**Hand-over after the visit to the toy retailer**

The customer wants a remote-controlled building-block car for children from six up. The child builds it, drives it, takes it apart and builds something else. Their present cars only steer like cars. This one must also drive sideways and diagonally, and turn on the spot. The look is an off-road racer with bumper, spoiler, exhausts and two roof rockets, all for show.

- Volume: 50,000 a year.
- Cost: 14 euros ex works, to retail at 50.
- Built size: it must go into the shop's play tray, 240 long, 150 wide and 155 high (mm).
- Mass: under 750 g.
- Speed: at least 0.5 m/s on a level floor, and it must climb a 10 degree ramp. Use is indoors and dry, on hard floor and short carpet.
- Running time: 15 minutes a charge. Recharging within 3 hours from a 5 V USB lead with a micro-B plug, which they already pack.
- Control: by handset or phone, from 10 m.
- A child leans on the middle of the roof with 30 N.
- Blocks must come apart by hand, at no more than 20 N.

It must fit the blocks children already own:

- pitch 8.0
- pin holes 4.9, counterbored 5.8 by 0.85
- cross axles 4.8 over the arms, arms 1.8 thick
- studs 4.9 by 1.7
- plates 3.2 and bricks 9.6 high
- bars 3.2

Safety follows EN 71 and EN 62115. The customer adds three points: the car must not run while it charges, the battery must need a tool to reach, and nothing a child pushes into a hole may touch battery or wiring.

We are a normal toy maker. We have a toolroom, moulding and overmoulding, printing and packing. Outside suppliers do die casting, stampings, turned parts, wire, springs, electronics, motors and batteries.

**Design reasoning**

**What the ramp and the tray ask for**

I size the drive at the mass limit. On the 10 degree ramp, with a tenth of the weight allowed for rolling losses, the car needs 0.75 kg × 9.81 × (0.174 + 0.1) = 2.0 N. On four wheels of 28 mm radius that is 14 mN m each.

The tray's 150 mm of width is the hard limit, because wheels, drives and motors all compete for it.

**Going sideways without steering**

Steering each wheel would take eight motors, which the cost aim rules out. Four omni wheels set at 45 degrees need no steering. But a wheel 56 across and 31 wide then takes (56 + 31) × 0.707 = 62 mm of width, and two leave 26 mm for the car.

Mecanum wheels stay parallel to the body, so I choose those, each with its own motor. The top rollers point to the middle of the car, which takes two wheels of each hand.

Each wheel has nine rollers at 45 degrees. At their 40 degree pitch the next roller lands on its end just as the last one leaves, so the wheel doesn't drop between them.

A roller is a TPE tread moulded over a PP tube. The tube stands 0.4 mm proud at each end and takes the thrust, so the soft tread doesn't rub. It turns on a 2 mm steel pin. The outer ABS plate grips the pins while the wheel is filled, then the inner plate traps them. Three screws close the wheel, and ribs on the hub clock both plates.

**Four motors in a block 64 mm wide**

Boxed gearmotors with encoders would give straighter runs but don't suit a 14 euro car. I buy brushed motors of size 130 and mould the gears.

Two of these motors don't fit end to end. Each half of the block would need 2.3 for the rear boss, 25 for the can and 19.5 from motor face to flank. That makes a block of 94 mm, and 165 mm over the wheels.

So the four lie side by side between the axles, 16.5 mm apart, with their noses alternately left and right. The block is then 64 mm wide. The two inner motors sit too far from their axles and reach their trains through an idler. It costs two gears and some friction.

The axles are 112 mm apart, fourteen pitches, so frames pin on at whole holes. The wheels cover 168 mm of length, which leaves 72 for bumper and tail.

**Speed against torque**

Two stages of 10:38 give 14:1. The ramp would then take over half of the stall torque. Three stages, 10:30, 10:36 and 10:38, give 41:1:

- Stall: 2.7 mN m × 0.82 (voltage left with all four stalled) × 41 × 0.7 = 64 mN m at the wheel. The ramp takes 22% of that.
- Free speed: 11,000 / 41 = 268 rpm, or 0.79 m/s. At a quarter of stall torque about three quarters remain, 0.59 m/s.
- Grip: a wheel carrying 1.6 N slips at 1.6 × 0.707 × 28 = 32 mN m with a friction of 1. On the floor it spins before the motor stalls.

A motor that stalls alone gets nearly the full voltage, so the last mesh carries up to 78 / 9.5 = 8.2 N. On 2.7 mm of face at module 0.5 and a form factor of 0.3, that is about 20 MPa against acetal's yield of about 65. In driving, wheel slip keeps it to about 8. The gears run in silicone grease, the middle ones and the idlers on 1.5 mm steel shafts. Four of the shafts reach from the left gear walls to the right ones, and each carries a left and a right gear that turn freely.

**Keeping the child's weight off the gears**

The wheel's cross axle plugs into an acetal sleeve. The sleeve runs in two journals, one in the side wall and one in an inner wall, with its gear between them. An E-ring behind the inner wall keeps the sleeve in when a wheel is pulled off.

The roof's middle lies 16 mm behind the car's, so a rear wheel gets 0.32 × 30 + 1.6 = 11.2 N. The floor contact wanders along the roller, up to 28 mm from the sleeve's mouth. That is 314 N mm on an axle of about 7 mm³, or 45 MPa against acetal's yield of about 65.

**Battery and boards**

Three AA cells are 14.5 mm thick, and only 7 mm remain between gear cover and deck. They would lift the deck by a brick. A 600 mAh lithium polymer cell is 6.2 mm thick and weighs 14 g. It can give 9 A, and four stalled motors draw 3.3 A.

The main board lies behind the cell on the gear cover, 19.3 mm above the axles. It can't reach the rear face, because the ceiling there drops to 16.7 mm. A second small board at the shells' seam therefore carries the USB socket, switch and lamps. The switch ties the power transistor's gate to the 5 V line, so a live charging lead keeps the car off wherever the switch stands.

All leads run inside, over the gear cover to plugs on the main board. A pin or axle pushed into the lid's flanks stops at a wall of 1.5 mm. Behind each pin hole the pin's barb needs a room. Were it open to the case, a bent wire could slip in, at the lid through the 0.9 mm above the gear cover. So the lid's rooms open upward, as slots between the deck's studs, and the tub's open underneath.

**Blocks that grip and let go**

A cross hole that is tight all round grips too unevenly from shot to shot. Mine is 0.03 mm tight on two opposite lands and clear elsewhere, so its wall springs oval. Pins and axles are acetal, because they flex or slide. Beams, bricks and fairings are ABS.

At 50,000 cars a year all our own plastic pieces are injection moulded, and that shapes the pieces:

- Beams part through the middle of their holes, which are drafted both ways. Pockets core the webs of the round-holed beams and save mass.
- The shells have 1.5 mm walls, with a slide on each side for the flank holes.
- Gears that run close to a wall have their gate sunk in a pocket.
- The angled connectors' second socket is formed through windows, which saves a slide at that angle.

To save tools, one pair of fairing moulds makes twelve panels: skids, nose, door bars, roof fins, spoiler and tail. The rockets lie side by side. Stacked at the same 24 mm spacing they would reach 160 mm.

**Building and opening it**

The factory lowers the meshed gears, shafts and motors into the tub, pushes in the sleeves and clips them. Port board, gear cover, main board and cell follow. Four screws from below close the lid. The child adds frame, body and wheels.

To change the cell, undo the four screws, lift off the lid, unplug the cell and peel it from its tape.

**Check against the brief**

- Sideways, diagonal, turning on the spot: met by the wheel layout.
- Tray: met, 217 × 136 × 137 mm in 240 × 150 × 155.
- Mass: met by estimate, about 650 g of 750.
- Speed: met by calculation, 0.59 m/s under load against 0.5. Carpet is to be tested.
- Ramp: met by calculation for torque. The lowest front bar clears the ramp's foot by only 1.5 mm. If the built frame sags by that much, the bar must move up a hole.
- 15 minutes: to be tested. The cell allows an average of 2.4 A. A quarter of the stalled 3.3 A is 0.8 A, to which the motors' own friction and hard starts add.
- Charging: 600 mAh / 290 mA = 2.1 hours plus the taper. To be tested.
- Control from 10 m: to be tested.
- 30 N on the roof: met at the axle, 45 MPa of 65. But the hand lands on the rockets, which stand on one stud each and may tip off, so the roof is to be tested. If they do, their feet must take two studs. The same push on a rear roof corner puts most of it on one wheel and would bend that axle, a common block that is easily replaced. The brief asks only for the middle.
- Parting force: estimated at 5 to 15 N for most single fits, to be tested. Two at 15 N make 30 in a straight pull, a miss unless the grip is eased or the customer counts the 20 N per fit. The force depends on tools held to 0.01 mm.
- Block fit: met, the mating faces have the given sizes. The lamp bricks are 10.4 mm high, but have no studs to build on.
- No running on charge, battery behind screws: met.
- Nothing through a hole to battery or wiring: met at the pin holes by their shape, and to be tested. A straight pin or axle ends at a wall, and a bent wire can only come out again on the deck or underneath. The micro-B socket is a miss: a wire in its mouth touches the contacts. It needs a shutter, or an exemption from the customer.
- EN 71 and EN 62115: to be tested.
- 14 euros: not costed. Parts, tools and assembly must be priced before release. Plain motors, moulded gears, shared blocks and the common fairing moulds serve it.

I accept three more weak spots. Without encoders, programmed moves are timed and will drift. There is no brake beyond gear friction and shorted motors. The tail fins are kept from swivelling only by their pins' friction.

design.py (build123d, millimetres) builds the pieces and their assembly, and ends with product, the parts list, where each made piece names the folder of its shop programs. Its other words: bodies: what moves as one, the first standing still; joins: how the copies of a body hold; joints: a tree, each at 0 in the pose drawn; stops: copies that meet at the end of a range; couples: gears, screws, belts and cables; rolls: how it runs on the floor; cables: drawn only; order: each copy with the way it comes from, and how far; show: about six seconds of the product at work; along: threaded on before the wire is fixed; yearly: how many are made in a year; spec: the ratings, loads, sizes and flows of such a product; drives: what moves each axis. Part 1 of 3:

FILE: design.py
"""A remote-controlled mecanum car, built from pin-and-beam blocks round a four-motor block.

x runs across to the car's left, y to the rear, z up; the origin lies on the floor between the axles.
"""

import math
from collections import defaultdict
from contextlib import contextmanager
from functools import cache

from build123d import *

# The handset and the charging lead are sold with the car but are no parts of it, and are left out

X, Y, Z = Vector(1, 0, 0), Vector(0, 1, 0), Vector(0, 0, 1)
CUT = Mode.SUBTRACT
DRAFT = 0.6
SLOPE = math.tan(math.radians(DRAFT))
SHUT_OFF = 3.5  # the draft where steel shuts on steel
ROOT_R, GATE_POCKET = 0.7, (2.4, 0.6)  # the radius in a housing's inside corners; the diameter and depth of the pocket that hides a gate

# The block system: pin hole, cross axle, stud and bar of the 8 mm standard. Its friction fits need tools held to 0.01
PITCH = 8
BEAM_W, BEAM_T, THIN_T = 7.6, 7.8, 3.9
HOLE_D, COUNTERBORE_D, COUNTERBORE = 4.9, 5.8, 0.85
PIN_D, PIN_BORE, PIN_END, PIN_SLOT, PIN_SLOT_DEPTH = 4.94, 3.18, 7.85, 1.1, 6.4
BARB_D, BARB_AT, COLLAR_D, COLLAR_T = 5.5, 7.1, 5.7, 1.5
AXLE_D, AXLE_ARM, SOCKET = 4.8, 1.8, 7.95
BAR_D = 3.2
# A cross hole or a bar's seat grips on two opposite lands and is clear elsewhere, so that its wall springs oval.
# A stud is gripped all round, but lightly and over 2 at most. Most such fits part at 5 to 15 N
GRIP, EASE, ROUND_GRIP, LAND_L = 0.03, 0.04, 0.02, 7
STUD_D, STUD_H, STUD_BORE, SEAT_DEPTH = 4.9, 1.7, 2.9, 2
SEAT_D = STUD_D - ROUND_GRIP
PLATE_H, BRICK_H, BRICK_HOLE_Z, BRICK_GAP, BRICK_TOP, TUBE_D = 3.2, 9.6, 5.8, 0.1, 1.2, 6.7
RING_D, POCKET_W, POCKET_DEPTH, POCKET_FLOOR = 7.4, 5.2, 3, 1.3  # the pockets that core the webs between holes
FLUTE_AT, NOTCH_AT, WINDOWS = 2.1, 2, 3
ARM_D, ARM_L, ELBOW_R = 7.2, 12, 6.5
BEND = math.degrees(math.atan2(4, -3))  # a bent beam is a 3-4-5 triangle, so its holes fall on the grid
LAMP_D, LAMP_L, LAMP_PEG_D, LAMP_BORE, LAMP_HOLE_Z, LAMP_BRICK_H = 7.8, 5, 4.98, 3.1, 6.6, 10.4

# Wheels
WHEELBASE, TRACK, WHEEL_D = 112, 104, 56
AXLE_Y, AXLE_Z = WHEELBASE / 2, WHEEL_D / 2
ROLLERS, ROLLER_D, ROLLER_END_D, ROLLER_L, ROLLER_BORE = 9, 10.2, 7, 26, 2.2
ROLLER_RING = (WHEEL_D - ROLLER_D) / 2
ROLLER_PIN_D, ROLLER_PIN_L, ROLLER_PLAY = 2, 30, 0.4
CORE_D, CORE_BAND, CORE_PROUD = 4.4, (5.2, 6), 0.4
PLATE_FACE, TOOTH_Z, PLATE_ROOM_R, MOUTH_R = 15.7, 10.2, 18.8, 16.6
TOOTH = ((10, 0), (14, 0.35), (17, 0.85), (21, 1), (28, 0.95), (36, 0.55), (43, 0.16))  # degrees from its roller, and share of its height
# A plate's sections, from the teeth's backs to the face: level, radius between the teeth, their height, and how many degrees they are swept on
PLATE_SECTIONS = ((7.8, 20.7, 6.1, 0), (TOOTH_Z, 20.9, 6.4, 0), (11.8, 20.7, 6.2, 0.5), (13.3, 20.2, 4.9, 2), (14.5, 19.4, 2.9, 5), (15.3, 18.4, 1.1, 8), (PLATE_FACE, 17.2, 0, 11))
TOOTH_CORE = (19.8, 33, 4.6, 12.4)  # radius, angle, diameter and floor of the hole that cores each tooth from behind
HUB_D, HUB_END, HUB_WALL, HUB_WEB_Z, HUB_SOCKET, SPOKES = 27, 13, 1.4, 5, 11.7, 6
BOSS_RING, BOSS_D, BOSS_ANGLES, EAR_T = 16.2, 4.6, (60, 180, 300), 2
GUIDE_T, GUIDE_H, GUIDE_LEAD, SLOT_LEAD = 1.5, 5.5, 1.2, 0.5  # ribs that clock the plates, and the lead-in of the pins' slots
WHEEL_SCREW_Z, WHEEL_SCREW_L = -13.6, 22
SCREW_D, SCREW_PILOT, SCREW_CLEAR, SCREW_HEAD_D, SCREW_WELL = 2.2, 1.7, 2.4, 4.2, 4.7

# Motor block; its heights count from the axles
BLOCK_X, BLOCK_Y, WALL = 32, 67.9, 1.5
BOTTOM, SEAM, STEP, DECK = -4.6, 12.4, 18.2, 27.8
DECK_Y, TONGUE_X, TONGUE_Y, BULGE_R = 40, 16, 58.5, 11.5
FLOOR, SOCKET_X, SOCKET_Y, LUG_Y, TOP_ROW = BOTTOM + WALL, 25, 43.5, 64, 24
BARB_ROOM, CORNER_CORING = 1.1, (1.3, 9)
BAY_X = SOCKET_X - BARB_ROOM - WALL  # the wall that shuts the lid's side holes off from cell, leads and board
CORNER_HOLES = [(AXLE_Y + dy, z) for dy in (-PITCH, PITCH) for z in (0, PITCH)]
RAIL_HOLES = [(PITCH * k, -PITCH) for k in range(2, 6)]
KEYED_PAD_Y, KEYED_PAD_L = 44, 12.8
END_SCREW_Y, CASE_SCREW_L, CASE_SCREW_Z = 60, 9.5, 9.8
SIDE_SCREWS, END_SCREWS = [(27.7, 8.3), (-27.7, -8.3)], [(0, END_SCREW_Y), (0, -END_SCREW_Y)]
CASE_SCREWS = END_SCREWS + SIDE_SCREWS

# Gear trains: 10:30, 10:36 and 10:38, with an idler for the two inner motors. They run in silicone grease
MODULE, BACKLASH, SHIFT = 0.5, 0.06, 0.4
PINION_TEETH, FIRST_TEETH, SECOND_TEETH, OUTPUT_TEETH, IDLER_TEETH = 10, 30, 36, 38, 33
SHIFTS = {PINION_TEETH: SHIFT, IDLER_TEETH: 0, **dict.fromkeys((FIRST_TEETH, SECOND_TEETH, OUTPUT_TEETH), -SHIFT)}
SHAFT_D, SHAFT_Z, SHAFT_END, RUNNING = 1.5, 7, 22, 0.1  # shafts and motors lie fast in their slots, so a mesh opens by RUNNING at most
IDLER_SHAFT_L, IDLER_FROM, IDLER_WALL = 12, 15.1, (25.9, 28.2)
INNER_WALL, OUTER_WALL = (12.85, 14.3), (20.7, 23.2)
GEARS_FROM, GEARS_STEP, GEARS_TO, SHOULDER = 14.6, 17.3, 20.4, 20.2
BACKING_RIBS = [(-3.7, -2.6), (3.4, 6)]  # offset from the axle, and top
JOURNAL_D, FLANGE_D, KEY_D, KEY_FLATS, KEY_LEAD, STEM_D, STEM_END = 7, 7.9, 5.8, 4.4, 0.4, 4, 10.6
CLIP_D, CLIP_BORE, CLIP_GAP, CLIP_T, CLIP_X = 7, 3.2, 2.7, 0.6, 12  # DIN 6799 3.2
MOTOR_D, MOTOR_FLATS, MOTOR_L, MOTOR_SHAFT_D, MOTOR_SHAFT_L, MOTOR_Z = 20, 15, 25, 2, 9.5, 7.2
NOSE_D, NOSE_L, BELL_D, BELL_L = 6.15, 1.7, 10, 2.3  # the bosses of the FA-130 outline
RATIO = FIRST_TEETH * SECOND_TEETH * OUTPUT_TEETH / PINION_TEETH**3


def run(teeth, mate, rise):
    """The level distance between two meshing gears whose axes differ by rise in height."""
    return math.sqrt((MODULE * ((teeth + mate) / 2 + SHIFTS[teeth] + SHIFTS[mate])) ** 2 - rise**2)


SECOND_Y = AXLE_Y - run(OUTPUT_TEETH, PINION_TEETH, SHAFT_Z)
FIRST_Y = SECOND_Y - run(SECOND_TEETH, PINION_TEETH, 0)
IDLER_Y = FIRST_Y - run(FIRST_TEETH, IDLER_TEETH, 0)
OUTER_MOTOR_Y = FIRST_Y - run(FIRST_TEETH, PINION_TEETH, MOTOR_Z - SHAFT_Z)
INNER_MOTOR_Y = IDLER_Y - run(IDLER_TEETH, PINION_TEETH, MOTOR_Z - SHAFT_Z)

# Gear cover, main board and cell
COVER_Z, COVER_TOP, COVER_Y, COVER_END, COVER_SCREW_Y, COVER_WELL_Z, WIRE_WAY_W, WIRE_WAY_Z = 18.2, 19.3, 37, 56.5, 40.5, 14.6, 6, 16.6
BOARD_T, BOARD_X, BOARD_Y, BOARD_TAIL_X, BOARD_TAIL_Y, BOARD_EAR = 1.2, 16.5, (-12.6, 37), 13, 44, 3.6
BOARD_SCREWS, BOARD_SCREW_L, TAIL_SCREW_L = [(17.6, 0.5), (-17.6, 0.5)], 6.5, 16
WIRE_D, CELL_WIRE_D, WIRE_BEND, PLUG_PITCH, PLUG_Z, PLUG_Y, CELL_PLUG_Y = 0.8, 1.3, 2.6, 1.5, 22.6, {-1: -7.25, 1: 8.25}, 25
CELL_SIZE, CELL_GUARD, CELL_Y, CELL_ROOM, PAD_SIZE, TAPE_T = (25.5, 42, 6.2), (3, 4.5), -35.6, 0.5, (20, 30, 1.2), 0.2
PAD_SQUEEZE, TAPE_SIZE = 0.4, (25, 40)

# Port board in the rear face, with the charging socket (USB micro-B), two lamps and the switch
PORT_X, PORT_Y, PORT_TAB_Y, SPIGOT_D = 14.2, (49.5, 65.1), 66.2, 4.2
USB_AT, USB_MOUTH, LED_AT, GUIDE_SIZE = (9, 63.6), (8.4, 0.5, 3.2), (1.55, 64), (5.2, 2)  # the mouth: width, and reach under and over the seam
SWITCH_AT, SWITCH_SIZE, SWITCH_TRAVEL, KNOB, KNOB_Z, KNOB_END = (-9, 62.7), (6.7, 2.6, 1.4), 1.5, (1.3, 0.8), 0.7, 3.15
CAP_SIZE, CAP_PROUD, FLANGE_Y, FLANGE_OVER = (4, 2.8), 1.8, (65.25, 66.25), 1
LINK_X, LINK_Y, LINK_Z, LINK_WIRES, LINK_PITCH, LINK_WIRE_D = -7.5, 53, 22, ("red", "black", "white", "yellow", "blue"), 1, 0.6

# Body
DECK_Z = AXLE_Z + DECK
WAIST, LUG_Z = DECK_Z + BRICK_HOLE_Z, AXLE_Z + TOP_ROW
WALL_COURSES = [DECK_Z + BRICK_H + PLATE_H, DECK_Z + 2 * (BRICK_H + PLATE_H), DECK_Z + 3 * BRICK_H + 2 * PLATE_H]
ROOF_Z = WALL_COURSES[-1] + BRICK_H
DASH_Y, FRAME_Y, TAIL_Y = -32, -88, 88
BONNET_SLOPE, SCREEN_ANGLE, SCREEN_POST, GRILLE_TILT, SKID_TILT, SWEEP = 18, 135, 34, 32, 15, 25
DOOR_BAR_ANGLE, STUB_ANGLE, FIN_RISE, FIN_TILT, SPOILER_TILT = 54, 26, 10, 4, 15
HOOK_X, BRACKET_X, BUMPER_EYE_BACK, BUMPER_CORING_Z, HOSE_EYE = 12, 36, 4, 1.3, 27.6
BUMPER_EYE = (BRACKET_X - HOOK_X + BUMPER_EYE_BACK * math.sin(math.radians(SWEEP))) / math.cos(math.radians(SWEEP)) - ARM_L
HOSE_X = HOOK_X + HOSE_EYE * math.cos(math.radians(SWEEP))
HOSE_D, HOSE_BEADS, SKIN, DIMPLE_X, DIMPLE_D = 4.4, (4.5, 7), 1.4, 12, 3.6
FAIRING = dict(outline=[(0, 3.9), (31, 3.9), (36, 0), (34, -6), (0, -11)], crest=(-1, 4.9), radius=16)
BONNET_SIDE = dict(outline=[(0, 3.9), (10, 3.9), (31, -1), (38, -8), (38, -10.5), (9, -10.5), (9, -3.7), (0, -3.7)], crest=(-1, 3.8), radius=24)
BUMPER_CORNER = dict(outline=[(0, 3.9), (33, 3.9), (39, -1), (30, -12), (0, -14)], crest=(-3, 5.2), radius=18)
RIB_BACK = BEAM_T / 2 - COUNTERBORE
RIB_SIDES, FAIRING_HOLES, BUMPER_NOTCH = (-RIB_BACK - 0.1, BEAM_T / 2 - 0.05), (16, 24), (14, -13)
AXLE_WINDOW_X, AXLE_WINDOW_D = 4, 4.4
MIRROR_STEM_L, MIRROR_HEAD_AT, MIRROR_L, MIRROR_D = 24, 21, 16, 7.8  # the head begins so far up the stem
PIPE_OUT, PIPE_BEND_R, PIPE_LEAN, PIPE_L, PIPE_ANGLES = 4.5, 3.5, 4, 48, (58, 49, 40)
MUFFLER_AT, MUFFLER_L, MUFFLER_D, MUFFLER_CUFF, MUFFLER_RIBS, MUFFLER_GROOVE = 11, 28, 7, 3, 16, 0.08
MISSILE_D, MISSILE_FOOT, CONE_L, TIP_L, DRUM_L, NOZZLE_L, TAB = 15.8, 12, 19.2, 10.4, 11.2, 10.5, (4, 1.8)
TIP_BORE, STEERING_D, STEERING_RIM = 2.8, 24, 2.6


# ---------------------------------------------------------------- features that many pieces share

def polar(r, degrees):
    return r * math.cos(math.radians(degrees)), r * math.sin(math.radians(degrees))


def prism(x, y, z, draft=DRAFT, mode=Mode.ADD):
    """A box between the given ranges that narrows by its draft from z[0] to z[1]."""
    wide, deep, high = (abs(b - a) for a, b in (x, y, z))
    lean = high * math.tan(math.radians(draft))
    corner = Plane((min(x), max(y), z[0]), X, -Y) if z[1] > z[0] else Plane((min(x), min(y), z[0]), X, Y)
    add(Solid.make_wedge(wide, high, deep, lean, lean, wide - lean, deep - lean, corner), mode=mode)


def hollow(x, y, z):
    """A drafted room that is open at z[0], with its inside corners rounded."""
    with BuildPart(mode=Mode.PRIVATE) as room:
        prism(x, y, z)
        fillet([edge for edge in room.edges() if abs(edge.center().Z - z[0]) > ROOT_R], ROOT_R)
    add(room.part)


def rod(start, end, d, draft=0, mode=Mode.ADD):
    """A cylinder that narrows by its draft from start to end."""
    way = Vector(end) - Vector(start)
    base, tip = Plane(start, z_dir=way), d / 2 - way.length * math.tan(math.radians(draft))
    add(Solid.make_cone(d / 2, tip, way.length, base) if draft else Solid.make_cylinder(d / 2, way.length, base), mode=mode)


def turned(outline, mode=Mode.ADD):
    """A body of revolution about Z through the points (r, z)."""
    add(Solid.revolve(Face(Wire.make_polygon([(r, 0, z) for r, z in outline])), 360, Axis.Z), mode=mode)


def about(half):
    return -half, half


def u_shape(x, y, z, width, top, draft=0):
    """A bar along X, round about the height z and straight from there to top, toward which it widens by its draft."""
    flare, (near, far) = abs(top - z) * math.tan(math.radians(draft)), sorted(x)
    rod((near, y, z), (far, y, z), width)
    prism((near - flare, far + flare), (y - width / 2 - flare, y + width / 2 + flare), (top, z), draft)


def round_bore(d, flats=None):
    with BuildSketch() as bore:
        Circle(d / 2)
        if flats:
            Rectangle(d + 1, flats, mode=Mode.INTERSECT)
    return bore.sketch


@cache
def cross(length, more=0, draft=0):
    """The axle's cross from z = 0 to length, more than full size at its far end; with draft it widens toward z = 0."""
    flare = length * math.tan(math.radians(draft))
    arm, span = (AXLE_ARM + more) / 2 + flare, (AXLE_D + more) / 2 + flare
    with BuildPart() as shape:
        prism(about(AXLE_D), about(arm), (0, length), draft)
        prism(about(arm), about(AXLE_D), (0, length), draft)
        rod((0, 0, 0), (0, 0, length), 2 * span, draft, Mode.INTERSECT)
    return shape.part


@cache
def cross_hole(depth, draft):
    """A clear cross, but for the two lands at the tips on X, which have no draft."""
    with BuildPart() as shape:
        rod((0, 0, 0), (0, 0, depth), AXLE_D - GRIP)
        prism(about(AXLE_D / 3), about(AXLE_D), (0, depth), 0)
        add(cross(depth, EASE, draft), mode=Mode.INTERSECT)
    return shape.part


def socket(mouth, way, along, depth=SOCKET, draft=0):
    """Cuts a cross hole that grips an axle."""
    add(Plane(mouth, along, way) * cross_hole(depth, draft), mode=CUT)


def bar_seat(floor, way, depth, land=LAND_L):
    """Cuts a bore from its floor outward. Two lands grip a bar, and the bore is drafted beyond them."""
    land = min(land, depth)
    with BuildPart(mode=Mode.PRIVATE) as bore:
        extrude(round_bore(BAR_D + 2 * EASE, BAR_D * 0.8), land, Z)
        rod((0, 0, 0), (0, 0, land), BAR_D - GRIP)
        if depth > land:
            rod((0, 0, depth), (0, 0, land), BAR_D + 2 * EASE + 2 * (depth - land) * SLOPE, DRAFT)
    add(Plane(floor, Y if way.X else X, way) * bore.part, mode=CUT)


@cache
def web_pocket(depth):
    """Cores the web between two holes that lie on X, from a face at z = 0 inward."""
    with BuildPart() as shape:
        prism(about(PITCH / 3), about(POCKET_W / 2), (0, depth))
        with GridLocations(PITCH, 0, 2, 1):
            rod((0, 0, depth), (0, 0, 0), RING_D + 2 * depth * SLOPE, DRAFT, CUT)
    return shape.part


def web_pockets(webs, thickness):
    """Cores each web, given by its middle and the direction of its arm, from both faces."""
    with Locations(*[Plane(at - way * (thickness / 2), along, way) for at, along in webs for way in (Z, -Z)]):
        add(web_pocket(min(POCKET_DEPTH, (thickness - POCKET_FLOOR) / 2)), mode=CUT)


def quadrants(corner, z):
    """Cuts four V grooves along Z, between the arms of a cross hole."""
    with PolarLocations(0, 4):
        prism((corner, PITCH / 2 + 1), (corner, PITCH / 2 + 1), z, 0, CUT)


@cache
def pin_hole(thickness):
    """A pin hole along Z about the origin, drafted both ways and counterbored at each end."""
    floor, face = thickness / 2 - COUNTERBORE, thickness / 2 + 0.1
    half = [(HOLE_D / 2 + floor * SLOPE, floor), (COUNTERBORE_D / 2, floor), (COUNTERBORE_D / 2 + 0.02, face), (0, face)]
    with BuildPart() as shape:
        turned([(r, -z) for r, z in half[::-1]] + [(HOLE_D / 2, 0)] + half)
    return shape.part


def eye(at, thickness=BEAM_T, axis=Z):
    add(Plane(at, z_dir=axis) * pin_hole(thickness), mode=CUT)


def cross_eye(at, along, thickness=BEAM_T):
    """Cuts a cross hole along Z that is drafted from both faces."""
    for way in (Z, -Z):
        socket(Vector(at) - way * (thickness / 2), way, along, thickness / 2, DRAFT)


@cache
def stud(hollow):
    with BuildPart() as shape:
        Cylinder(STUD_D / 2, STUD_H, align=(Align.CENTER, Align.CENTER, Align.MIN))
        chamfer(shape.edges().sort_by(Axis.Z)[-1], 0.15)
        if hollow:
            rod((0, 0, STUD_H), (0, 0, 0), STUD_BORE, mode=CUT)
    return shape.part


def row(count):
    """Places a pitch apart about zero."""
    return [PITCH * (k - (count - 1) / 2) for k in range(count)]


def port(kind, centre, axis, length):
    """Where a piece takes another: a hole, cross or seat, or the pin, axle or stud that enters it."""
    return kind, Vector(centre) - Vector(axis) * (length / 2), Vector(centre) + Vector(axis) * (length / 2)


# ---------------------------------------------------------------- beams

BEAMS = {
    "beam_1": dict(holes=1), "beam_2": dict(holes=2), "beam_3": dict(holes=3), "beam_4": dict(holes=4), "beam_5": dict(holes=5),
    "beam_6": dict(holes=6), "beam_7": dict(holes=7), "link_4": dict(holes=4, cross_ends=True),
    "bent_beam_3x5": dict(holes=5, arm=3, angle=BEND), "bent_beam_4x5": dict(holes=5, arm=4, angle=BEND),
    "angle_beam_2x3": dict(holes=3, arm=2, angle=90), "angle_beam_2x4": dict(holes=4, arm=2, angle=90), "angle_beam_2x5": dict(holes=5, arm=2, angle=90),
    "angle_beam_4x4": dict(holes=4, arm=4, angle=90, cross_ends=True), "angle_beam_3x5": dict(holes=5, arm=3, angle=90),
    "thin_link_2": dict(holes=2, cross_ends=True, thickness=THIN_T), "thin_link_3": dict(holes=3, cross_ends=True, thickness=THIN_T),
    "thin_link_4": dict(holes=4, cross_ends=True, thickness=THIN_T),
    "thin_beam_4": dict(holes=4, thickness=THIN_T), "thin_beam_5": dict(holes=5, thickness=THIN_T), "thin_beam_6": dict(holes=6, thickness=THIN_T),
    "thin_bent_beam": dict(holes=4, arm=4, angle=BEND, cross_ends=True, thickness=THIN_T),
}


def beam_holes(holes, arm=1, angle=0, cross_ends=False, thickness=BEAM_T):
    """Each hole's centre, the direction of its arm, and whether it is a cross hole."""
    second = Vector(*polar(1, angle))
    first = [(X * (PITCH * k), X, cross_ends and (k == holes - 1 or k == 0 and arm == 1)) for k in range(holes)]
    return first + [(second * (PITCH * k), second, cross_ends and k == arm - 1) for k in range(1, arm)]


def beam(holes, arm=1, angle=0, cross_ends=False, thickness=BEAM_T):
    """A beam along X from its first hole, with a second arm from there if it is bent. The webs between round holes are cored from both faces."""
    with BuildPart() as part:
        with BuildSketch():
            Circle(BEAM_W / 2)
            for count, turn in ((holes, 0), (arm, angle)):
                if count > 1:
                    with Locations(polar(PITCH * (count - 1) / 2, turn)):
                        SlotCenterToCenter(PITCH * (count - 1), BEAM_W, rotation=turn)
        extrude(amount=thickness / 2, both=True, taper=1)
        places = beam_holes(holes, arm, angle, cross_ends)
        if round_ones := [at for at, _, is_cross in places if not is_cross]:
            with Locations(*round_ones):
                add(pin_hole(thickness), mode=CUT)
        for at, along, is_cross in places:
            if is_cross:
                cross_eye(at, along, thickness)
        webs = [(at - along * (PITCH / 2), along) for at, along, is_cross in places if not is_cross and any((at - along * PITCH - other).length < 0.1 for other in round_ones)]
        webs = [(at, along) for at, along in webs if not (angle == 90 and (at - Y * (PITCH / 2)).length < 0.1)]  # a square corner has room for one pocket only
        if webs:
            web_pockets(webs, thickness)
    return part.part


def make_beam_1():
    return beam(**BEAMS["beam_1"])


def make_beam_2():
    return beam(**BEAMS["beam_2"])


def make_beam_3():
    return beam(**BEAMS["beam_3"])


def make_beam_4():
    return beam(**BEAMS["beam_4"])


def make_beam_5():
    return beam(**BEAMS["beam_5"])


def make_beam_6():
    return beam(**BEAMS["beam_6"])


def make_beam_7():
    return beam(**BEAMS["beam_7"])


def make_link_4():
    return beam(**BEAMS["link_4"])


def make_bent_beam_3x5():
    return beam(**BEAMS["bent_beam_3x5"])


def make_bent_beam_4x5():
    return beam(**BEAMS["bent_beam_4x5"])


def make_angle_beam_2x3():
    return beam(**BEAMS["angle_beam_2x3"])


def make_angle_beam_2x4():
    return beam(**BEAMS["angle_beam_2x4"])


def make_angle_beam_2x5():
    return beam(**BEAMS["angle_beam_2x5"])


def make_angle_beam_4x4():
    return beam(**BEAMS["angle_beam_4x4"])


def make_angle_beam_3x5():
    return beam(**BEAMS["angle_beam_3x5"])


def make_thin_link_2():
    return beam(**BEAMS["thin_link_2"])


def make_thin_link_3():
    return beam(**BEAMS["thin_link_3"])


def make_thin_link_4():
    return beam(**BEAMS["thin_link_4"])


def make_thin_beam_4():
    return beam(**BEAMS["thin_beam_4"])


def make_thin_beam_5():
    return beam(**BEAMS["thin_beam_5"])


def make_thin_beam_6():
    return beam(**BEAMS["thin_beam_6"])


def make_thin_bent_beam():
    return beam(**BEAMS["thin_bent_beam"])


def make_spacer():
    """A round spacer along Z, half as long again as a beam is thick."""
    r, end, floor, long = PITCH / 2 - 0.03, BEAM_T / 2, BEAM_T / 2 - COUNTERBORE, PITCH - 0.1
    bore = HOLE_D / 2 + floor * SLOPE
    with BuildPart() as part:
        turned([(r - end * SLOPE, -end), (r, 0), (r - long * SLOPE, long), (BARB_D / 2 + 0.15, long), (BARB_D / 2 + 0.1, floor), (bore, floor), (HOLE_D / 2, 0),
                (bore, -floor), (COUNTERBORE_D / 2, -floor), (COUNTERBORE_D / 2, -end)])
    return part.part


# ---------------------------------------------------------------- pins and axles

@cache
def peg(beams=1, d=PIN_D, bore=PIN_BORE):
    """A hollow shank along Z whose split end snaps into a counterbore. The barb is oval, so that it closes to a circle, and ramped both ways, so that a hand draws it out again.

    A long shank has a window where it holds its middle beam, and a neck between window and slot.
    """
    r, (at, tip), root = d / 2, (z + PITCH * (beams - 1) for z in (BARB_AT, PIN_END)), PIN_END - PIN_SLOT_DEPTH
    neck = [(r, PITCH - root), (r - 0.05, PITCH - root + 0.2), (r - 0.05, PITCH + root - 0.2), (r, PITCH + root)] if beams > 1 else []
    with BuildPart() as shape:
        turned([(bore / 2, 0), (r, 0), *neck, (r, at), (BARB_D / 2, at + 0.25), (BARB_D / 2, at + 0.33), (PIN_D / 2 - 0.15, tip), (bore / 2, tip)])
        with BuildSketch():
            Ellipse(r + 0.02, BARB_D / 2 + 0.01)
        extrude(amount=tip + 1, mode=Mode.INTERSECT)
        prism(about(PITCH), about(PIN_SLOT / 2), (tip - PIN_SLOT_DEPTH, tip + 1), 0, CUT)
        if beams > 1:
            prism(about(PITCH), about(PIN_SLOT / 2), (root, PITCH - root + 0.1), 0, CUT)
    return shape.part


def pin(upper, lower=1):
    """A pin along Z, its collar at the origin. Below it takes so many beams; above so many too, or it is an "axle", a "stub" for a thin beam or a "stud"."""
    bore, collar = PIN_BORE / 2, COLLAR_T / 2
    top = 0 if upper in ("axle", "stud") else collar
    with BuildPart() as part:
        add(Plane((0, 0, 0), X, -Z) * peg(lower))
        turned([(bore, -collar), (COLLAR_D / 2, -collar), (COLLAR_D / 2, top), (bore, top)])
        if upper == "axle":
            rod((0, 0, 0), (0, 0, -1.2), PIN_BORE + 0.4)
            add(Pos(Z=PIN_END / 2) * axle_bar(PIN_END, (1,)))
        elif upper == "stub":
            r = (HOLE_D + ROUND_GRIP) / 2
            turned([(bore, 0), (r, 0), (r, THIN_T - 0.3), (r - 0.2, THIN_T), (bore, THIN_T)])
        elif upper == "stud":
            add(stud(False))
            rod((0, 0, 0), (0, 0, STUD_H), PIN_BORE, mode=CUT)
        else:
            add(peg(upper))
    return part.part


def make_pin():
    return pin(1)


def make_long_pin():
    return pin(2)


def make_short_pin():
    return pin("stub")


def make_medium_pin():
    return pin("stub", 2)


def make_stud_pin():
    return pin("stud")


def make_axle_pin():
    return pin("axle")


def make_long_axle_pin():
    return pin("axle", 2)


def axle_bar(length, free_ends=(1, -1)):
    """A cross axle along Z about the origin, with a lead-in at each free end."""
    lead, flare = 0.5, 30
    start, end = (way * (length / 2 - (lead if way in free_ends else 0)) for way in (-1, 1))
    with BuildPart() as part:
        add(Pos(Z=start) * cross(end - start))
        for way in free_ends:
            add(Plane(Z * (way * (length / 2 - lead)), X, Z * way) * cross(lead, -2 * lead * math.tan(math.radians(flare)), flare))
    return part.part


AXLES = (2, 3, 4, 5, 6, 8, 10)


def axle(modules):
    return axle_bar(PITCH * modules - 0.2)


def make_axle_2():
    return axle(2)


def make_axle_3():
    return axle(3)


def make_axle_4():
    return axle(4)


def make_axle_5():
    return axle(5)


def make_axle_6():
    return axle(6)


def make_axle_8():
    return axle(8)


def make_axle_10():
    return axle(10)


# ---------------------------------------------------------------- bushes and connectors

def bush(length, flange, waist_d, notched=False):
    r, end = BEAM_W / 2, length / 2
    half = [(waist_d / 2, end - flange - 0.4), (r, end - flange), (r, end - 0.2), (r - 0.2, end), (0, end)]
    with BuildPart() as part:
        turned([(r, -z) for r, z in half[::-1]] + half)
        socket(Z * -end, Z, X, length)
        if notched:
            quadrants(NOTCH_AT, (end - flange - 0.4, end))
    return part.part


def make_bush():
    return bush(BEAM_T, 1.2, 6.7, notched=True)


def make_half_bush():
    return bush(THIN_T, 1.1, 6.7)


def make_sleeve():
    return bush(2 * PITCH - 0.2, 1.2, 7.3)


CONNECTORS = {"connector": None, "connector_135": SCREEN_ANGLE, "connector_155": 180 - SWEEP}


@cache
def fluted_arm():
    """A connector's arm along Z."""
    with BuildPart() as shape:
        rod(Z * 0.5, Z * (ARM_L - 0.05), ARM_D)
        quadrants(FLUTE_AT, (PITCH / 2, ARM_L))
    return shape.part


def windows(angle, side):
    """The steel from one side that forms a slanted arm's socket: every other stretch of it, down to the far tip of the cross."""
    draft, top, step = SHUT_OFF, BEAM_T / 2 + 0.1, SOCKET / WINDOWS
    lean, tip, flank = math.tan(math.radians(draft)), (AXLE_D - GRIP) / 2, (AXLE_ARM + EASE) / 2
    with BuildPart() as shape:
        with Locations(Rot(Z=angle)):
            for k in range(0 if side > 0 else 1, WINDOWS, 2):
                stretch = ARM_L - step * (k + 1) - top * lean, ARM_L - step * k + top * lean + (0.2 if k == 0 else 0)
                prism(stretch, about(tip + top * lean), (side * top, -side * flank), draft)
                prism(stretch, about(flank + (top + tip) * lean), (side * top, -side * tip), draft)
    return shape.part


def connector(angle):
    """An eye along Z with an axle socket on X, and perhaps a second at an angle."""
    with BuildPart() as part:
        with BuildSketch():
            Circle(BEAM_W / 2)
        extrude(amount=BEAM_T / 2, both=True, taper=1)
        for turn in (0, angle) if angle else (0,):
            add(Plane((0, 0, 0), Z, polar(1, turn)) * fluted_arm())
        if angle:
            for side in (1, -1):
                add(windows(angle, side), mode=CUT)
        socket(X * ARM_L, -X, Z)
        eye((0, 0, 0))
    return part.part


def make_connector():
    return connector(CONNECTORS["connector"])


def make_connector_135():
    return connector(CONNECTORS["connector_135"])


def make_connector_155():
    return connector(CONNECTORS["connector_155"])


def make_elbow():
    """A quarter bend whose legs run along X and Y from the origin."""
    end = ARM_L - 0.05
    with BuildPart() as part:
        with BuildLine():
            FilletPolyline((end, 0), (0, 0), (0, end), radius=ELBOW_R)
        with BuildSketch(Plane.YZ.offset(end)):
            Circle(BEAM_W / 2)
        sweep()
        for way in (X, Y):
            socket(way * ARM_L, -way, Z)
    return part.part


CROSS_BLOCKS = {"cross_block": 1, "long_cross_block": 2}


def cross_block(holes):
    """A block along X: a cross hole along Y at the origin, then so many pin holes along Z."""
    last, half = PITCH * holes, BEAM_T / 2
    with BuildPart() as part:
        with BuildSketch():
            Polygon((-PITCH, -half), (last, -half), (last, half), (-PITCH, half), align=None)
            with Locations((last, 0)):
                Circle(half)
        extrude(amount=half, both=True, taper=1)
        with BuildSketch(Plane.XZ):
            Rectangle(2 * PITCH, 2 * PITCH, align=(Align.MAX, Align.CENTER))
            Circle(half, mode=CUT)
        extrude(amount=PITCH, both=True, mode=CUT)
        for k in range(holes):
            eye((PITCH * (k + 1), 0, 0))
        socket((0, -half, 0), Y, X, BEAM_T)
    return part.part


def make_cross_block():
    return cross_block(CROSS_BLOCKS["cross_block"])


def make_long_cross_block():
    return cross_block(CROSS_BLOCKS["long_cross_block"])


# ---------------------------------------------------------------- bricks, plates and tiles

BRICKS = {
    "plate_1x4": dict(long=4), "plate_1x6": dict(long=6), "plate_1x8": dict(long=8), "plate_6x6": dict(long=6, wide=6),
    "tile_1x4": dict(long=4, studs=False),
    "brick_1x2": dict(long=2, height=BRICK_H), "brick_2x4": dict(long=4, wide=2, height=BRICK_H),
    "holed_brick_1x4": dict(long=4, height=BRICK_H, holes=3), "holed_brick_1x6": dict(long=6, height=BRICK_H, holes=5),
    **dict.fromkeys(("lamp_brick", "end_lamp_brick"), dict(long=2, height=LAMP_BRICK_H, holes=2, hole_z=LAMP_HOLE_Z, studs=False)),
}


def brick(long, wide=1, height=PLATE_H, studs=True, holes=0, hole_z=BRICK_HOLE_Z):
    """Stands on z = 0 and lies along X. Its walls and the posts or tubes between them grip the studs below. Each pin hole is a tube across the hollow."""
    depth = height - BRICK_TOP
    with BuildPart() as part:
        prism(about((PITCH * long - BRICK_GAP) / 2), about((PITCH * wide - BRICK_GAP) / 2), (0, height))
        prism(about(row(long)[-1] + SEAT_D / 2), about(row(wide)[-1] + SEAT_D / 2), (0, depth), mode=CUT)
        if wide == 1:
            with Locations(*[(x, 0) for x in row(long - 1)]):
                rod((0, 0, depth), (0, 0, 0), PITCH - SEAT_D + 2 * depth * SLOPE, DRAFT)
                if depth > PLATE_H:
                    prism(about(1.2), about(SEAT_D / 2 + 0.5), (depth, 0.2))
        else:
            with GridLocations(PITCH, PITCH, long - 1, wide - 1):
                rod((0, 0, depth), (0, 0, 0), PITCH * math.sqrt(2) - SEAT_D + 2 * depth * SLOPE, DRAFT)
                rod((0, 0, 0), (0, 0, depth), 4.6, DRAFT, CUT)
        if studs:
            with Locations((0, 0, height)), GridLocations(PITCH, PITCH, long, wide):
                add(stud(holes > 0))
        if holes:
            with BuildSketch(Plane.XZ):
                with Locations(*[(x, hole_z) for x in row(holes)]):
                    Circle(TUBE_D / 2)
                    Rectangle(TUBE_D, height - hole_z - 0.3, align=(Align.CENTER, Align.MIN))
            extrude(amount=SEAT_D / 2 + 0.5, both=True)
        for x in row(holes):
            eye((x, 0, hole_z), axis=Y)
    return part.part


def make_plate_1x4():
    return brick(**BRICKS["plate_1x4"])


def make_plate_1x6():
    return brick(**BRICKS["plate_1x6"])


def make_plate_1x8():
    return brick(**BRICKS["plate_1x8"])


def make_plate_6x6():
    return brick(**BRICKS["plate_6x6"])


def make_tile_1x4():
    return brick(**BRICKS["tile_1x4"])


def make_brick_1x2():
    return brick(**BRICKS["brick_1x2"])


def make_brick_2x4():
    return brick(**BRICKS["brick_2x4"])


def make_holed_brick_1x4():
    return brick(**BRICKS["holed_brick_1x4"])


def make_holed_brick_1x6():
    return brick(**BRICKS["holed_brick_1x6"])


def make_lamp_brick():
    return brick(**BRICKS["lamp_brick"])


def make_end_lamp_brick():
    """Its top is rounded over the outer lamp."""
    with BuildPart() as part:
        add(make_lamp_brick())
        fillet(part.faces().sort_by(Axis.Z)[-1].edges().sort_by(Axis.X)[-1], LAMP_BRICK_H - LAMP_HOLE_Z - 0.1)
    return part.part


# ---------------------------------------------------------------- lamps

def make_lamp():
    """A round lamp on a split peg that snaps into a pin hole."""
    r, bore = LAMP_D / 2, LAMP_BORE / 2
    with BuildPart() as part:
        turned([(bore, 0), (3.3, 0), (3.3, LAMP_L - PLATE_H), (r, LAMP_L - PLATE_H), (r, LAMP_L - 0.5), (r - 0.5, LAMP_L),
                (SEAT_D / 2, LAMP_L), (SEAT_D / 2, LAMP_L - 0.4), (0, LAMP_L - 0.4), (0, LAMP_L - 2), (bore - 0.15, LAMP_L - 2)])
        add(Plane((0, 0, 0), X, -Z) * peg(d=LAMP_PEG_D, bore=LAMP_BORE))
    return part.part


def make_lens():
    """A flat round lamp on a bar, whose band grips in a pin's bore."""
    with BuildPart() as part:
        rod((0, 0, 0), (0, 0, PLATE_H), LAMP_D)
        fillet(part.edges().sort_by(Axis.Z)[-1], 0.6)
        r, band = PIN_BORE / 2 - GRIP, (PIN_BORE + ROUND_GRIP) / 2
        turned([(0, 0), (r, 0), (r, -2.3), (band, -2.5), (band, -4), (r, -4.2), (r, -5.7), (r - 0.3, -6), (0, -6)])
    return part.part


def make_slope():
    """A sloping lamp on one stud, high toward -X."""
    half, high, low = (PITCH - BRICK_GAP) / 2, 5.2, 1.9
    with BuildPart() as part:
        prism(about(half), about(half), (0, high))
        split(bisect_by=Plane((half, 0, low), z_dir=(high - low, 0, 2 * half)), keep=Keep.BOTTOM)
        rod((0, 0, 0), (0, 0, STUD_H + 0.1), SEAT_D, mode=CUT)
    return part.part


def make_tip():
    """A small hollow cone that takes a stud or an axle from below."""
    with BuildPart() as part:
        turned([(TIP_BORE / 2, 0), (LAMP_D / 2, 0), (LAMP_D / 2, 2.4), (2.6, TIP_L), (TIP_BORE / 2, TIP_L)])
        rod((0, 0, 0), (0, 0, SEAT_DEPTH), SEAT_D, mode=CUT)
        socket((0, 0, 0), Z, X)
    return part.part


# ---------------------------------------------------------------- fairings and trim

def skin_level(crest, radius, sunk, **_):
    """All that lies below a fairing's curved face, or below a level sunk under it."""
    return Solid.make_cylinder(radius - sunk, 100, Plane((-20, crest[0], crest[1] - radius), z_dir=X))


def skin(outline, crest, radius):
    """Adds the curved skin inside the outline; its low edge ends in a land."""
    add(Solid.extrude(Face(Wire.make_polygon([(x, y, 0.3) for x, y in outline])), Z * 12) & (skin_level(crest, radius, 0) - skin_level(crest, radius, SKIN)))


def dimple(form):
    """Cuts the shallow round mark on a skin's crest."""
    y, z = form["crest"]
    rod((DIMPLE_X, y, z + 0.1), (DIMPLE_X, y, z - 0.3), DIMPLE_D, 30, CUT)


def rib(x, y, form, depth=BEAM_W / 2):
    """Adds a drafted rib that hangs from a skin, as a rule to the level of a beam's side."""
    with BuildPart(mode=Mode.PRIVATE) as hanging:
        prism(x, y, (form["crest"][1], -depth))
        add(skin_level(**form, sunk=SKIN / 4), mode=Mode.INTERSECT)
    add(hanging.part)


def rib_hole(x, z=0):
    """A pin hole along Y through a rib whose back is the floor of the second counterbore."""
    rod((x, PITCH, z), (x, -RIB_BACK - 0.2, z), HOLE_D, mode=CUT)
    rod((x, PITCH, z), (x, RIB_BACK, z), COUNTERBORE_D, mode=CUT)


def make_fairing_left():
    """A tapered panel along X. Its butt has an axle socket with a window that shows the axle, and the rib behind it two pin holes and a round end."""
    last, r = FAIRING_HOLES[-1], BEAM_W / 2
    with BuildPart() as part:
        rib((0.1, last + r), RIB_SIDES, FAIRING)
        with BuildSketch(Plane.XZ):
            with Locations((last, 0)):
                Rectangle(PITCH, PITCH, align=(Align.MIN, Align.MAX))
            with Locations((last - 0.1, 0)):
                Circle(r + 0.05, mode=CUT)
        extrude(amount=PITCH, both=True, mode=CUT)
        skin(**FAIRING)
        socket((0, 0, 0), X, Z)
        rod((AXLE_WINDOW_X, PITCH, 0), (AXLE_WINDOW_X, AXLE_ARM / 4, 0), AXLE_WINDOW_D, mode=CUT)
        for x in FAIRING_HOLES:
            rib_hole(x)
        prism((SOCKET + 1.2, FAIRING_HOLES[0] - RING_D / 2), (RIB_SIDES[0] + SKIN, RIB_SIDES[1] - SKIN), (-r, r - SKIN), mode=CUT)  # coring
        dimple(FAIRING)
    return part.part


def make_bonnet_side_left():
    with BuildPart() as part:
        skin(**BONNET_SIDE)
        rib((0.1, 9.2), about(3.65), BONNET_SIDE)
        socket((0, 0, 0), X, Z)
    return part.part


def make_bumper_corner_left():
    """The large panel: an axle socket in its butt, upright eyes for its bracket and for the hose, and a notch in its lower edge."""
    eyes = (BUMPER_EYE, BUMPER_EYE_BACK), (HOSE_EYE, 0)
    with BuildPart() as part:
        skin(**BUMPER_CORNER)
        rib((0.1, 9.2), about(3.6), BUMPER_CORNER)
        for x, behind in eyes:
            rib((x - 4.1, x + 4.1), RIB_SIDES, BUMPER_CORNER, behind + BEAM_T / 2)
        socket((0, 0, 0), X, Z)
        for x, behind in eyes:
            rib_hole(x, -behind)
        rod((BUMPER_EYE, PITCH, BUMPER_CORING_Z), (BUMPER_EYE, -2, BUMPER_CORING_Z), 2.6, mode=CUT)
        rod((*BUMPER_NOTCH, 10), (*BUMPER_NOTCH, -3), BEAM_W, mode=CUT)
        dimple(BUMPER_CORNER)
    return part.part


def other_hand(left, plane=Plane.XZ):
    with BuildPart() as part:
        add(left)
        mirror(about=plane, mode=Mode.REPLACE)
    return part.part


def make_fairing_right():
    return other_hand(make_fairing_left())


def make_bonnet_side_right():
    return other_hand(make_bonnet_side_left())


def make_bumper_corner_right():
    return other_hand(make_bumper_corner_left())


PANEL_L, PANEL_CROSSES = 32, (-4, 12)


def make_bonnet_panel():
    """The bonnet's white centre, along X, with a step across its middle. Its cheeks lock two axles."""
    half, top = PITCH - 0.1, BEAM_T / 2 + 0.3
    with BuildPart() as part:
        prism(about(PANEL_L / 2), about(half), (-3.6, top))
        prism(about(PANEL_L / 2 - WALL), about(half - 3), (-3.6, top - 1.9), mode=CUT)
        with BuildSketch(Plane.XZ):
            Polygon((-2, top), (-2, top - 0.8), (PANEL_L / 2, top - 0.8), (PANEL_L / 2, top), align=None)
        extrude(amount=PITCH / 2, both=True, mode=CUT)
        for x in PANEL_CROSSES:
            socket((x, -half, 0), Y, X, 2 * half)
    return part.part


def make_mirror_stem():
    with BuildPart() as part:
        rod((0, 0, 0), (0, 0, MIRROR_STEM_L), BAR_D)
        chamfer(part.edges().filter_by(GeomType.CIRCLE), 0.3)
    return part.part


def make_mirror():
    """A pear-shaped head along Z, bored for its stem and cored beyond it."""
    r, centre, depth = MIRROR_D / 2, MIRROR_L - 1, MIRROR_STEM_L - MIRROR_HEAD_AT
    with BuildPart() as part:
        with BuildSketch(Plane.XZ):
            with BuildLine():
                Polyline((0, centre + r), (0, 0), (2.6, 0), (r, centre - 2.5), (r, centre))
                RadiusArc((r, centre), (0, centre + r), -r)
            make_face()
        revolve()
        rod((0, 0, 0), Z * depth, BAR_D - ROUND_GRIP, mode=CUT)
        rod(Z * depth, Z * MIRROR_L, BAR_D - 0.5, DRAFT, CUT)
    return part.part


def make_hose():
    """The bumper's bowed hose, with an axle end on each side."""
    radius = HOSE_X / math.sin(math.radians(SWEEP))
    sag = radius * (1 - math.cos(math.radians(SWEEP)))
    with BuildPart() as part:
        with BuildLine():
            ThreePointArc((-HOSE_X, 0), (0, -sag), (HOSE_X, 0))
        with BuildSketch(Plane((HOSE_X, 0, 0), Z, Vector(*polar(1, SWEEP)))):
            Circle(HOSE_D / 2)
        sweep()
        for s in (1, -1):
            end = Plane((s * HOSE_X, 0, 0), Z, Vector(*polar(1, 90 - s * (90 - SWEEP))))
            add(end * Pos(Z=3.5) * axle_bar(PITCH))
            rod(end.origin - end.z_dir * 2.5, end.origin, 5.4)
            for behind in HOSE_BEADS:
                turn = s * (SWEEP - math.degrees(behind / radius))
                at, way = Vector(0, radius - sag) + Vector(*polar(radius, turn - 90)), Vector(*polar(0.5, turn))
                rod(at - way, at + way, HOSE_D + 0.6)
    return part.part


def make_pipe():
    """An exhaust pipe: a split peg along -X for a pin hole, and a bend toward Y."""
    tip = Vector(PIPE_OUT, 0) + Vector(*polar(PIPE_L, 90 - PIPE_LEAN))
    with BuildPart() as part:
        with BuildLine():
            FilletPolyline((0, 0), (PIPE_OUT, 0), tip, radius=PIPE_BEND_R)
        with BuildSketch(Plane.YZ):
            Circle(BAR_D / 2)
        sweep()
        chamfer(part.faces().sort_by_distance(tip)[0].edges(), 0.3)
        add(Plane((0, 0, 0), Z, -X) * peg())
        rod((0, 0, 0), (-COLLAR_T / 2, 0, 0), COLLAR_D)
    return part.part


def make_muffler():
    """A finely ribbed sleeve along Z that is pushed over a pipe. It grips in its middle only."""
    r, step = MUFFLER_D / 2, (MUFFLER_L - 2 * MUFFLER_CUFF) / MUFFLER_RIBS
    ribs = [(r - MUFFLER_GROOVE * (k % 2), MUFFLER_CUFF + step * k / 2) for k in range(2 * MUFFLER_RIBS + 1)]
    with BuildPart() as part:
        turned([(0, 0), (r, 0), *ribs, (r, MUFFLER_L), (0, MUFFLER_L)])
        for way in (Z, -Z):
            bar_seat(Z * (MUFFLER_L / 2), way, MUFFLER_L / 2, LAND_L / 2)
    return part.part


def make_steering_wheel():
    ring = (STEERING_D - STEERING_RIM) / 2
    with BuildPart() as part:
        with BuildSketch():
            Circle(BEAM_W / 2)
        extrude(amount=BEAM_T / 2, both=True, taper=1)
        with BuildSketch():
            with PolarLocations(ring / 2 + 1, 3, 180):
                Rectangle(ring - 2, 2.2)
        extrude(amount=0.8, both=True, taper=1)
        Torus(ring, STEERING_RIM / 2, rotation=(0, 0, 30))
        cross_eye((0, 0, 0), X)
    return part.part


# ---------------------------------------------------------------- missiles; Z runs to the rear

def tabs(z, less=0, mode=Mode.ADD):
    """Four tabs, or the notches for them, between these levels of a missile's wall."""
    with BuildPart(mode=Mode.PRIVATE) as shape:
        with PolarLocations(0, 4, 45):
            prism((5, MISSILE_D), about((TAB[0] - less) / 2), z, 0)
        if mode == Mode.ADD:
            turned([(MISSILE_D / 2 - 1.3, z[0]), (MISSILE_D / 2 - 0.1, z[0]), (MISSILE_D / 2 - 0.1, z[1]), (MISSILE_D / 2 - 1.3, z[1])], Mode.INTERSECT)
    add(shape.part, mode=mode)


def make_nose_cone():
    """From its base at z = 0 forward to the stud that takes the blue tip."""
    r = MISSILE_D / 2
    with BuildPart() as part:
        turned([(r, 0), (r - 0.1, -2.5), (LAMP_D / 2, -CONE_L), (0, -CONE_L), (0, 7.5 - CONE_L), (r - 3.7, 7.5 - CONE_L), (r - 1.5, -2.5), (r - 1.4, 0)])
        add(Plane((0, 0, -CONE_L), z_dir=-Z) * stud(True))
        tabs((0, TAB[1] - 0.1), 0.2)
        socket((0, 0, 7.5 - CONE_L), -Z, X, 6.4, DRAFT)
    return part.part


def drum(parting, web):
    """Adds a missile's round brick from z = 0: a wall, drafted from the parting, and a web with a cross hole."""
    for end in (0, DRUM_L):
        rod((0, 0, parting), (0, 0, end), MISSILE_D, 1)
    for end, floor in zip((0, DRUM_L), web):
        if end != floor:
            rod((0, 0, end), (0, 0, floor), MISSILE_D - 2.8, 1, CUT)
    socket((0, 0, web[0]), Z, X, web[1] - web[0])


def make_missile_collar():
    """The white ring, with a foot along X that sits on a stud."""
    foot = PITCH / 2
    with BuildPart() as part:
        rod((MISSILE_D / 2 - 2, 0, foot), (MISSILE_FOOT, 0, foot), BEAM_W)
        drum(foot, (foot - 1.5, foot + 1.5))
        rod((MISSILE_FOOT, 0, foot), (MISSILE_FOOT - 2.8, 0, foot), SEAT_D, mode=CUT)
        for z in ((0, TAB[1]), (DRUM_L - TAB[1], DRUM_L)):
            tabs(z, mode=CUT)
    return part.part


def make_missile_tail():
    """The red drum, with four bars behind it for the nozzles."""
    with BuildPart() as part:
        drum(1, (DRUM_L - 3, DRUM_L))
        tabs((0, 0.1 - TAB[1]), 0.2)
        with GridLocations(PITCH, PITCH, 2, 2):
            rod((0, 0, DRUM_L), (0, 0, DRUM_L + 2.9), BAR_D + EASE, DRAFT)
    return part.part


def make_nozzle():
    """A fluted tube along Z."""
    with BuildPart() as part:
        rod((0, 0, 0), (0, 0, NOZZLE_L), LAMP_D, 1)
        with PolarLocations(LAMP_D / 2, 10):
            rod((0, 0, NOZZLE_L), (0, 0, 3), 1.4, DRAFT, CUT)
        bar_seat(Z * 3, -Z, 3)
        rod((0, 0, NOZZLE_L), (0, 0, 4.2), 4.2, 1, CUT)
    return part.part

# ---------------------------------------------------------------- mecanum wheels; Z runs outward along the axle

def roller_axis(hand):
    """The frame of the roller that lies on X: its Z is the roller's pin, 45 degrees to the axle."""
    return Plane((ROLLER_RING, 0, 0), X, (0, hand, 1))


@cache
def roller_room(hand, outer):
    """What one roller's end and its pin need of a plate, open toward the wheel's middle so that the plate goes on straight.

    The pin's slot has a lead-in. In the outer plate it is tight, and holds the roller up until the wheel is closed
    """
    frame, face, end, r = roller_axis(hand), (ROLLER_L + ROLLER_PLAY) / 2, ROLLER_PIN_L / 2 + 0.05, ROLLER_PIN_D / 2 + 0.03
    slot = (ROLLER_PIN_D + (-EASE if outer else 2 * EASE)) / 2 + frame.z_dir.Z * (face + end) / 2 * math.tan(math.radians(1))

    def tent(corners):
        roof = [frame.from_local_coords((-ROLLER_D, hand * y, z)) for y, z in corners]
        feet = [Vector(p.X, p.Y + hand * flare, 1) for p, flare in ((roof[-1], 0.2), (roof[0], -0.2))]
        return Solid.extrude(Face(Wire.make_polygon(roof + feet)), X * (2 * ROLLER_D))

    waist = ROLLER_D / 2 + 0.3
    with BuildPart() as room:
        prism((ROLLER_RING - slot, ROLLER_RING + slot), about(WHEEL_D / 2), (0, HUB_END), 1)
        add(tent(((-r, face - 2), (-r, end), (r, end))), mode=Mode.INTERSECT)
        add(tent(((-waist, face - 9), (-ROLLER_END_D / 2 - 0.5, face), (waist + 0.7, face))))
        with Locations(frame):
            prism(about(r + SLOT_LEAD), (hand * 0.9, hand * 3.5), (face - 0.05, face + SLOT_LEAD + 0.1), 47)
    return room.part


@cache
def toothed_disc():
    """Nine swept teeth that carry on from the rollers' ends and run out into the face."""
    points = [(360 * k / ROLLERS + angle, share) for k in range(ROLLERS) for angle, share in TOOTH]
    spacing = [angle for angle, _ in points] + [points[0][0] + 360]
    with BuildPart() as disc:
        for z, root, high, swept in PLATE_SECTIONS:
            with BuildSketch(Plane.XY.offset(z)):
                make_face(Edge.make_spline([Vector(*polar(root + high * share, angle + swept)) for angle, share in points], periodic=True, parameters=spacing))
        loft()
    return disc.part


def wheel_plate(outer):
    """A toothed side plate of the left hand. The outer one has the conical mouth and takes the screws' threads, the inner one their heads."""
    lip = HUB_D / 2 - 0.8
    mouth = [(MOUTH_R, PLATE_FACE), (lip, HUB_END + 0.9)] if outer else [(lip, PLATE_FACE)]
    with BuildPart() as part:
        add(toothed_disc())
        turned([(0, 0), (PLATE_ROOM_R + 0.3, 0), (PLATE_ROOM_R, HUB_END + 0.05), (lip, HUB_END + 0.05), *mouth[::-1], (0, PLATE_FACE)], CUT)
        with PolarLocations(0, ROLLERS):
            add(roller_room(1, outer), mode=CUT)
            at = polar(*TOOTH_CORE[:2])
            rod((*at, 4), (*at, TOOTH_CORE[3]), TOOTH_CORE[2], 1, CUT)
        pilot = HUB_D / 2 - 0.1  # a ring that centres the plate on the hub
        turned([(pilot, HUB_END + 0.3), (pilot, HUB_END - 0.8), (pilot + 0.3, HUB_END - 1.2), (pilot + 1.2, HUB_END - 1.2), (pilot + 1.3, HUB_END + 0.3)])
        with Locations(*[polar(BOSS_RING, angle) for angle in BOSS_ANGLES]):
            rod((0, 0, HUB_END + 0.3), (0, 0, EAR_T / 2), BOSS_D + 0.2, DRAFT)
            if outer:
                rod((0, 0, EAR_T / 2), (0, 0, 10), SCREW_PILOT + 0.1, DRAFT, CUT)
            else:
                rod((0, 0, HUB_END + 0.3), (0, 0, 12), SCREW_WELL + 0.7, DRAFT)
                rod((0, 0, EAR_T / 2), (0, 0, -WHEEL_SCREW_Z), SCREW_CLEAR + 0.25, DRAFT, CUT)
                rod((0, 0, PLATE_FACE), (0, 0, -WHEEL_SCREW_Z), SCREW_WELL, DRAFT, CUT)
    return part.part


def make_outer_plate_left():
    return wheel_plate(True)


def make_outer_plate_right():
    return other_hand(make_outer_plate_left())


def make_inner_plate_left():
    return wheel_plate(False)


def make_inner_plate_right():
    return other_hand(make_inner_plate_left())


def make_hub():
    """A drum with forked spokes outside and the axle's socket inside. Its three ears are clamped between the plates' bosses, and their ribs clock both plates."""
    inside, web = HUB_D - 2 * HUB_WALL, (HUB_WEB_Z, HUB_WEB_Z + WALL)
    with BuildPart() as part:
        for way in (-1, 1):
            rod((0, 0, 0), (0, 0, way * HUB_END), HUB_D, 1)
        for way, floor in zip((-1, 1), web):
            rod((0, 0, way * HUB_END), (0, 0, floor), inside, 1, CUT)
        rod((0, 0, web[1]), (0, 0, HUB_END + 0.3), 7, DRAFT)
        rod((0, 0, web[0]), (0, 0, -PLATE_FACE), BEAM_W + 0.4, DRAFT)
        fillet(part.edges().filter_by(GeomType.CIRCLE).filter_by_position(Axis.Z, web[0] - 0.1, web[1] + 0.1), ROOT_R)
        for angle in BOSS_ANGLES:
            with Locations(Rot(Z=angle)):
                prism((HUB_D / 2 - 1, BOSS_RING), about(BOSS_D / 2 + GUIDE_T / 2), about(EAR_T / 2), 0)
                for s in (1, -1):
                    reach, side, lean = (HUB_D / 2 - 1.4, BOSS_RING + 0.6), BOSS_D / 2 + EASE, (GUIDE_H - GUIDE_LEAD) * SLOPE
                    for way in (1, -1):
                        prism(reach, (s * side, s * (side + GUIDE_T)), (0, way * (GUIDE_H - GUIDE_LEAD)))
                        prism((reach[0] + lean, reach[1] - lean), (s * (side + lean), s * (side + GUIDE_T - lean)), (way * (GUIDE_H - GUIDE_LEAD), way * GUIDE_H), 20)
                rod((BOSS_RING, 0, -EAR_T / 2), (BOSS_RING, 0, EAR_T / 2), BOSS_D)
                rod((BOSS_RING, 0, -EAR_T / 2), (BOSS_RING, 0, EAR_T / 2), SCREW_CLEAR, mode=CUT)
        with PolarLocations(0, SPOKES, 30):
            prism((2.8, 6.9), about(0.65), (web[1], HUB_END))
            for s in (1, -1):
                with Locations(Pos(6.4, 0) * Rot(Z=s * 55)):
                    prism((0, 2.9), about(0.55), (web[1], HUB_END - 0.1))
                with Locations(Rot(Z=s * 15)):
                    prism((8, inside / 2 + 0.4), about(0.55), (web[1], HUB_END - 0.2))
        rod((0, 0, HUB_END + 0.3), (0, 0, HUB_SOCKET + WALL - PLATE_FACE), HOLE_D, DRAFT, CUT)
        socket((0, 0, -PLATE_FACE), Z, X, HUB_SOCKET)
    return part.part


def make_roller_core():
    """The hard tube that runs on the pin and takes the end thrust. Its band keys the tread"""
    end, r, (band_r, band) = ROLLER_L / 2, CORE_D / 2, (size / 2 for size in CORE_BAND)
    half = [(band_r, band), (r, band + 0.4), (r, end), (ROLLER_BORE / 2, end)]
    with BuildPart() as part:
        turned([(r, -z) for r, z in half[::-1]] + half)
    return part.part


def make_roller():
    """The soft tread, moulded over its core: a barrel whose flank lies on the wheel's circle."""
    end, r = ROLLER_L / 2 - CORE_PROUD, ROLLER_END_D / 2 + 0.1
    with BuildPart() as part:
        with BuildSketch(Plane.XZ) as flank:
            with BuildLine():
                Polyline((r, -end), (ROLLER_BORE * 0.7, -end), (ROLLER_BORE * 0.7, end), (r, end))
                ThreePointArc((r, end), (ROLLER_D / 2, 0), (r, -end))
            make_face()
            chamfer(flank.vertices().group_by(Axis.X)[-1], 0.25)
        revolve()
        add(make_roller_core(), mode=CUT)
    return part.part
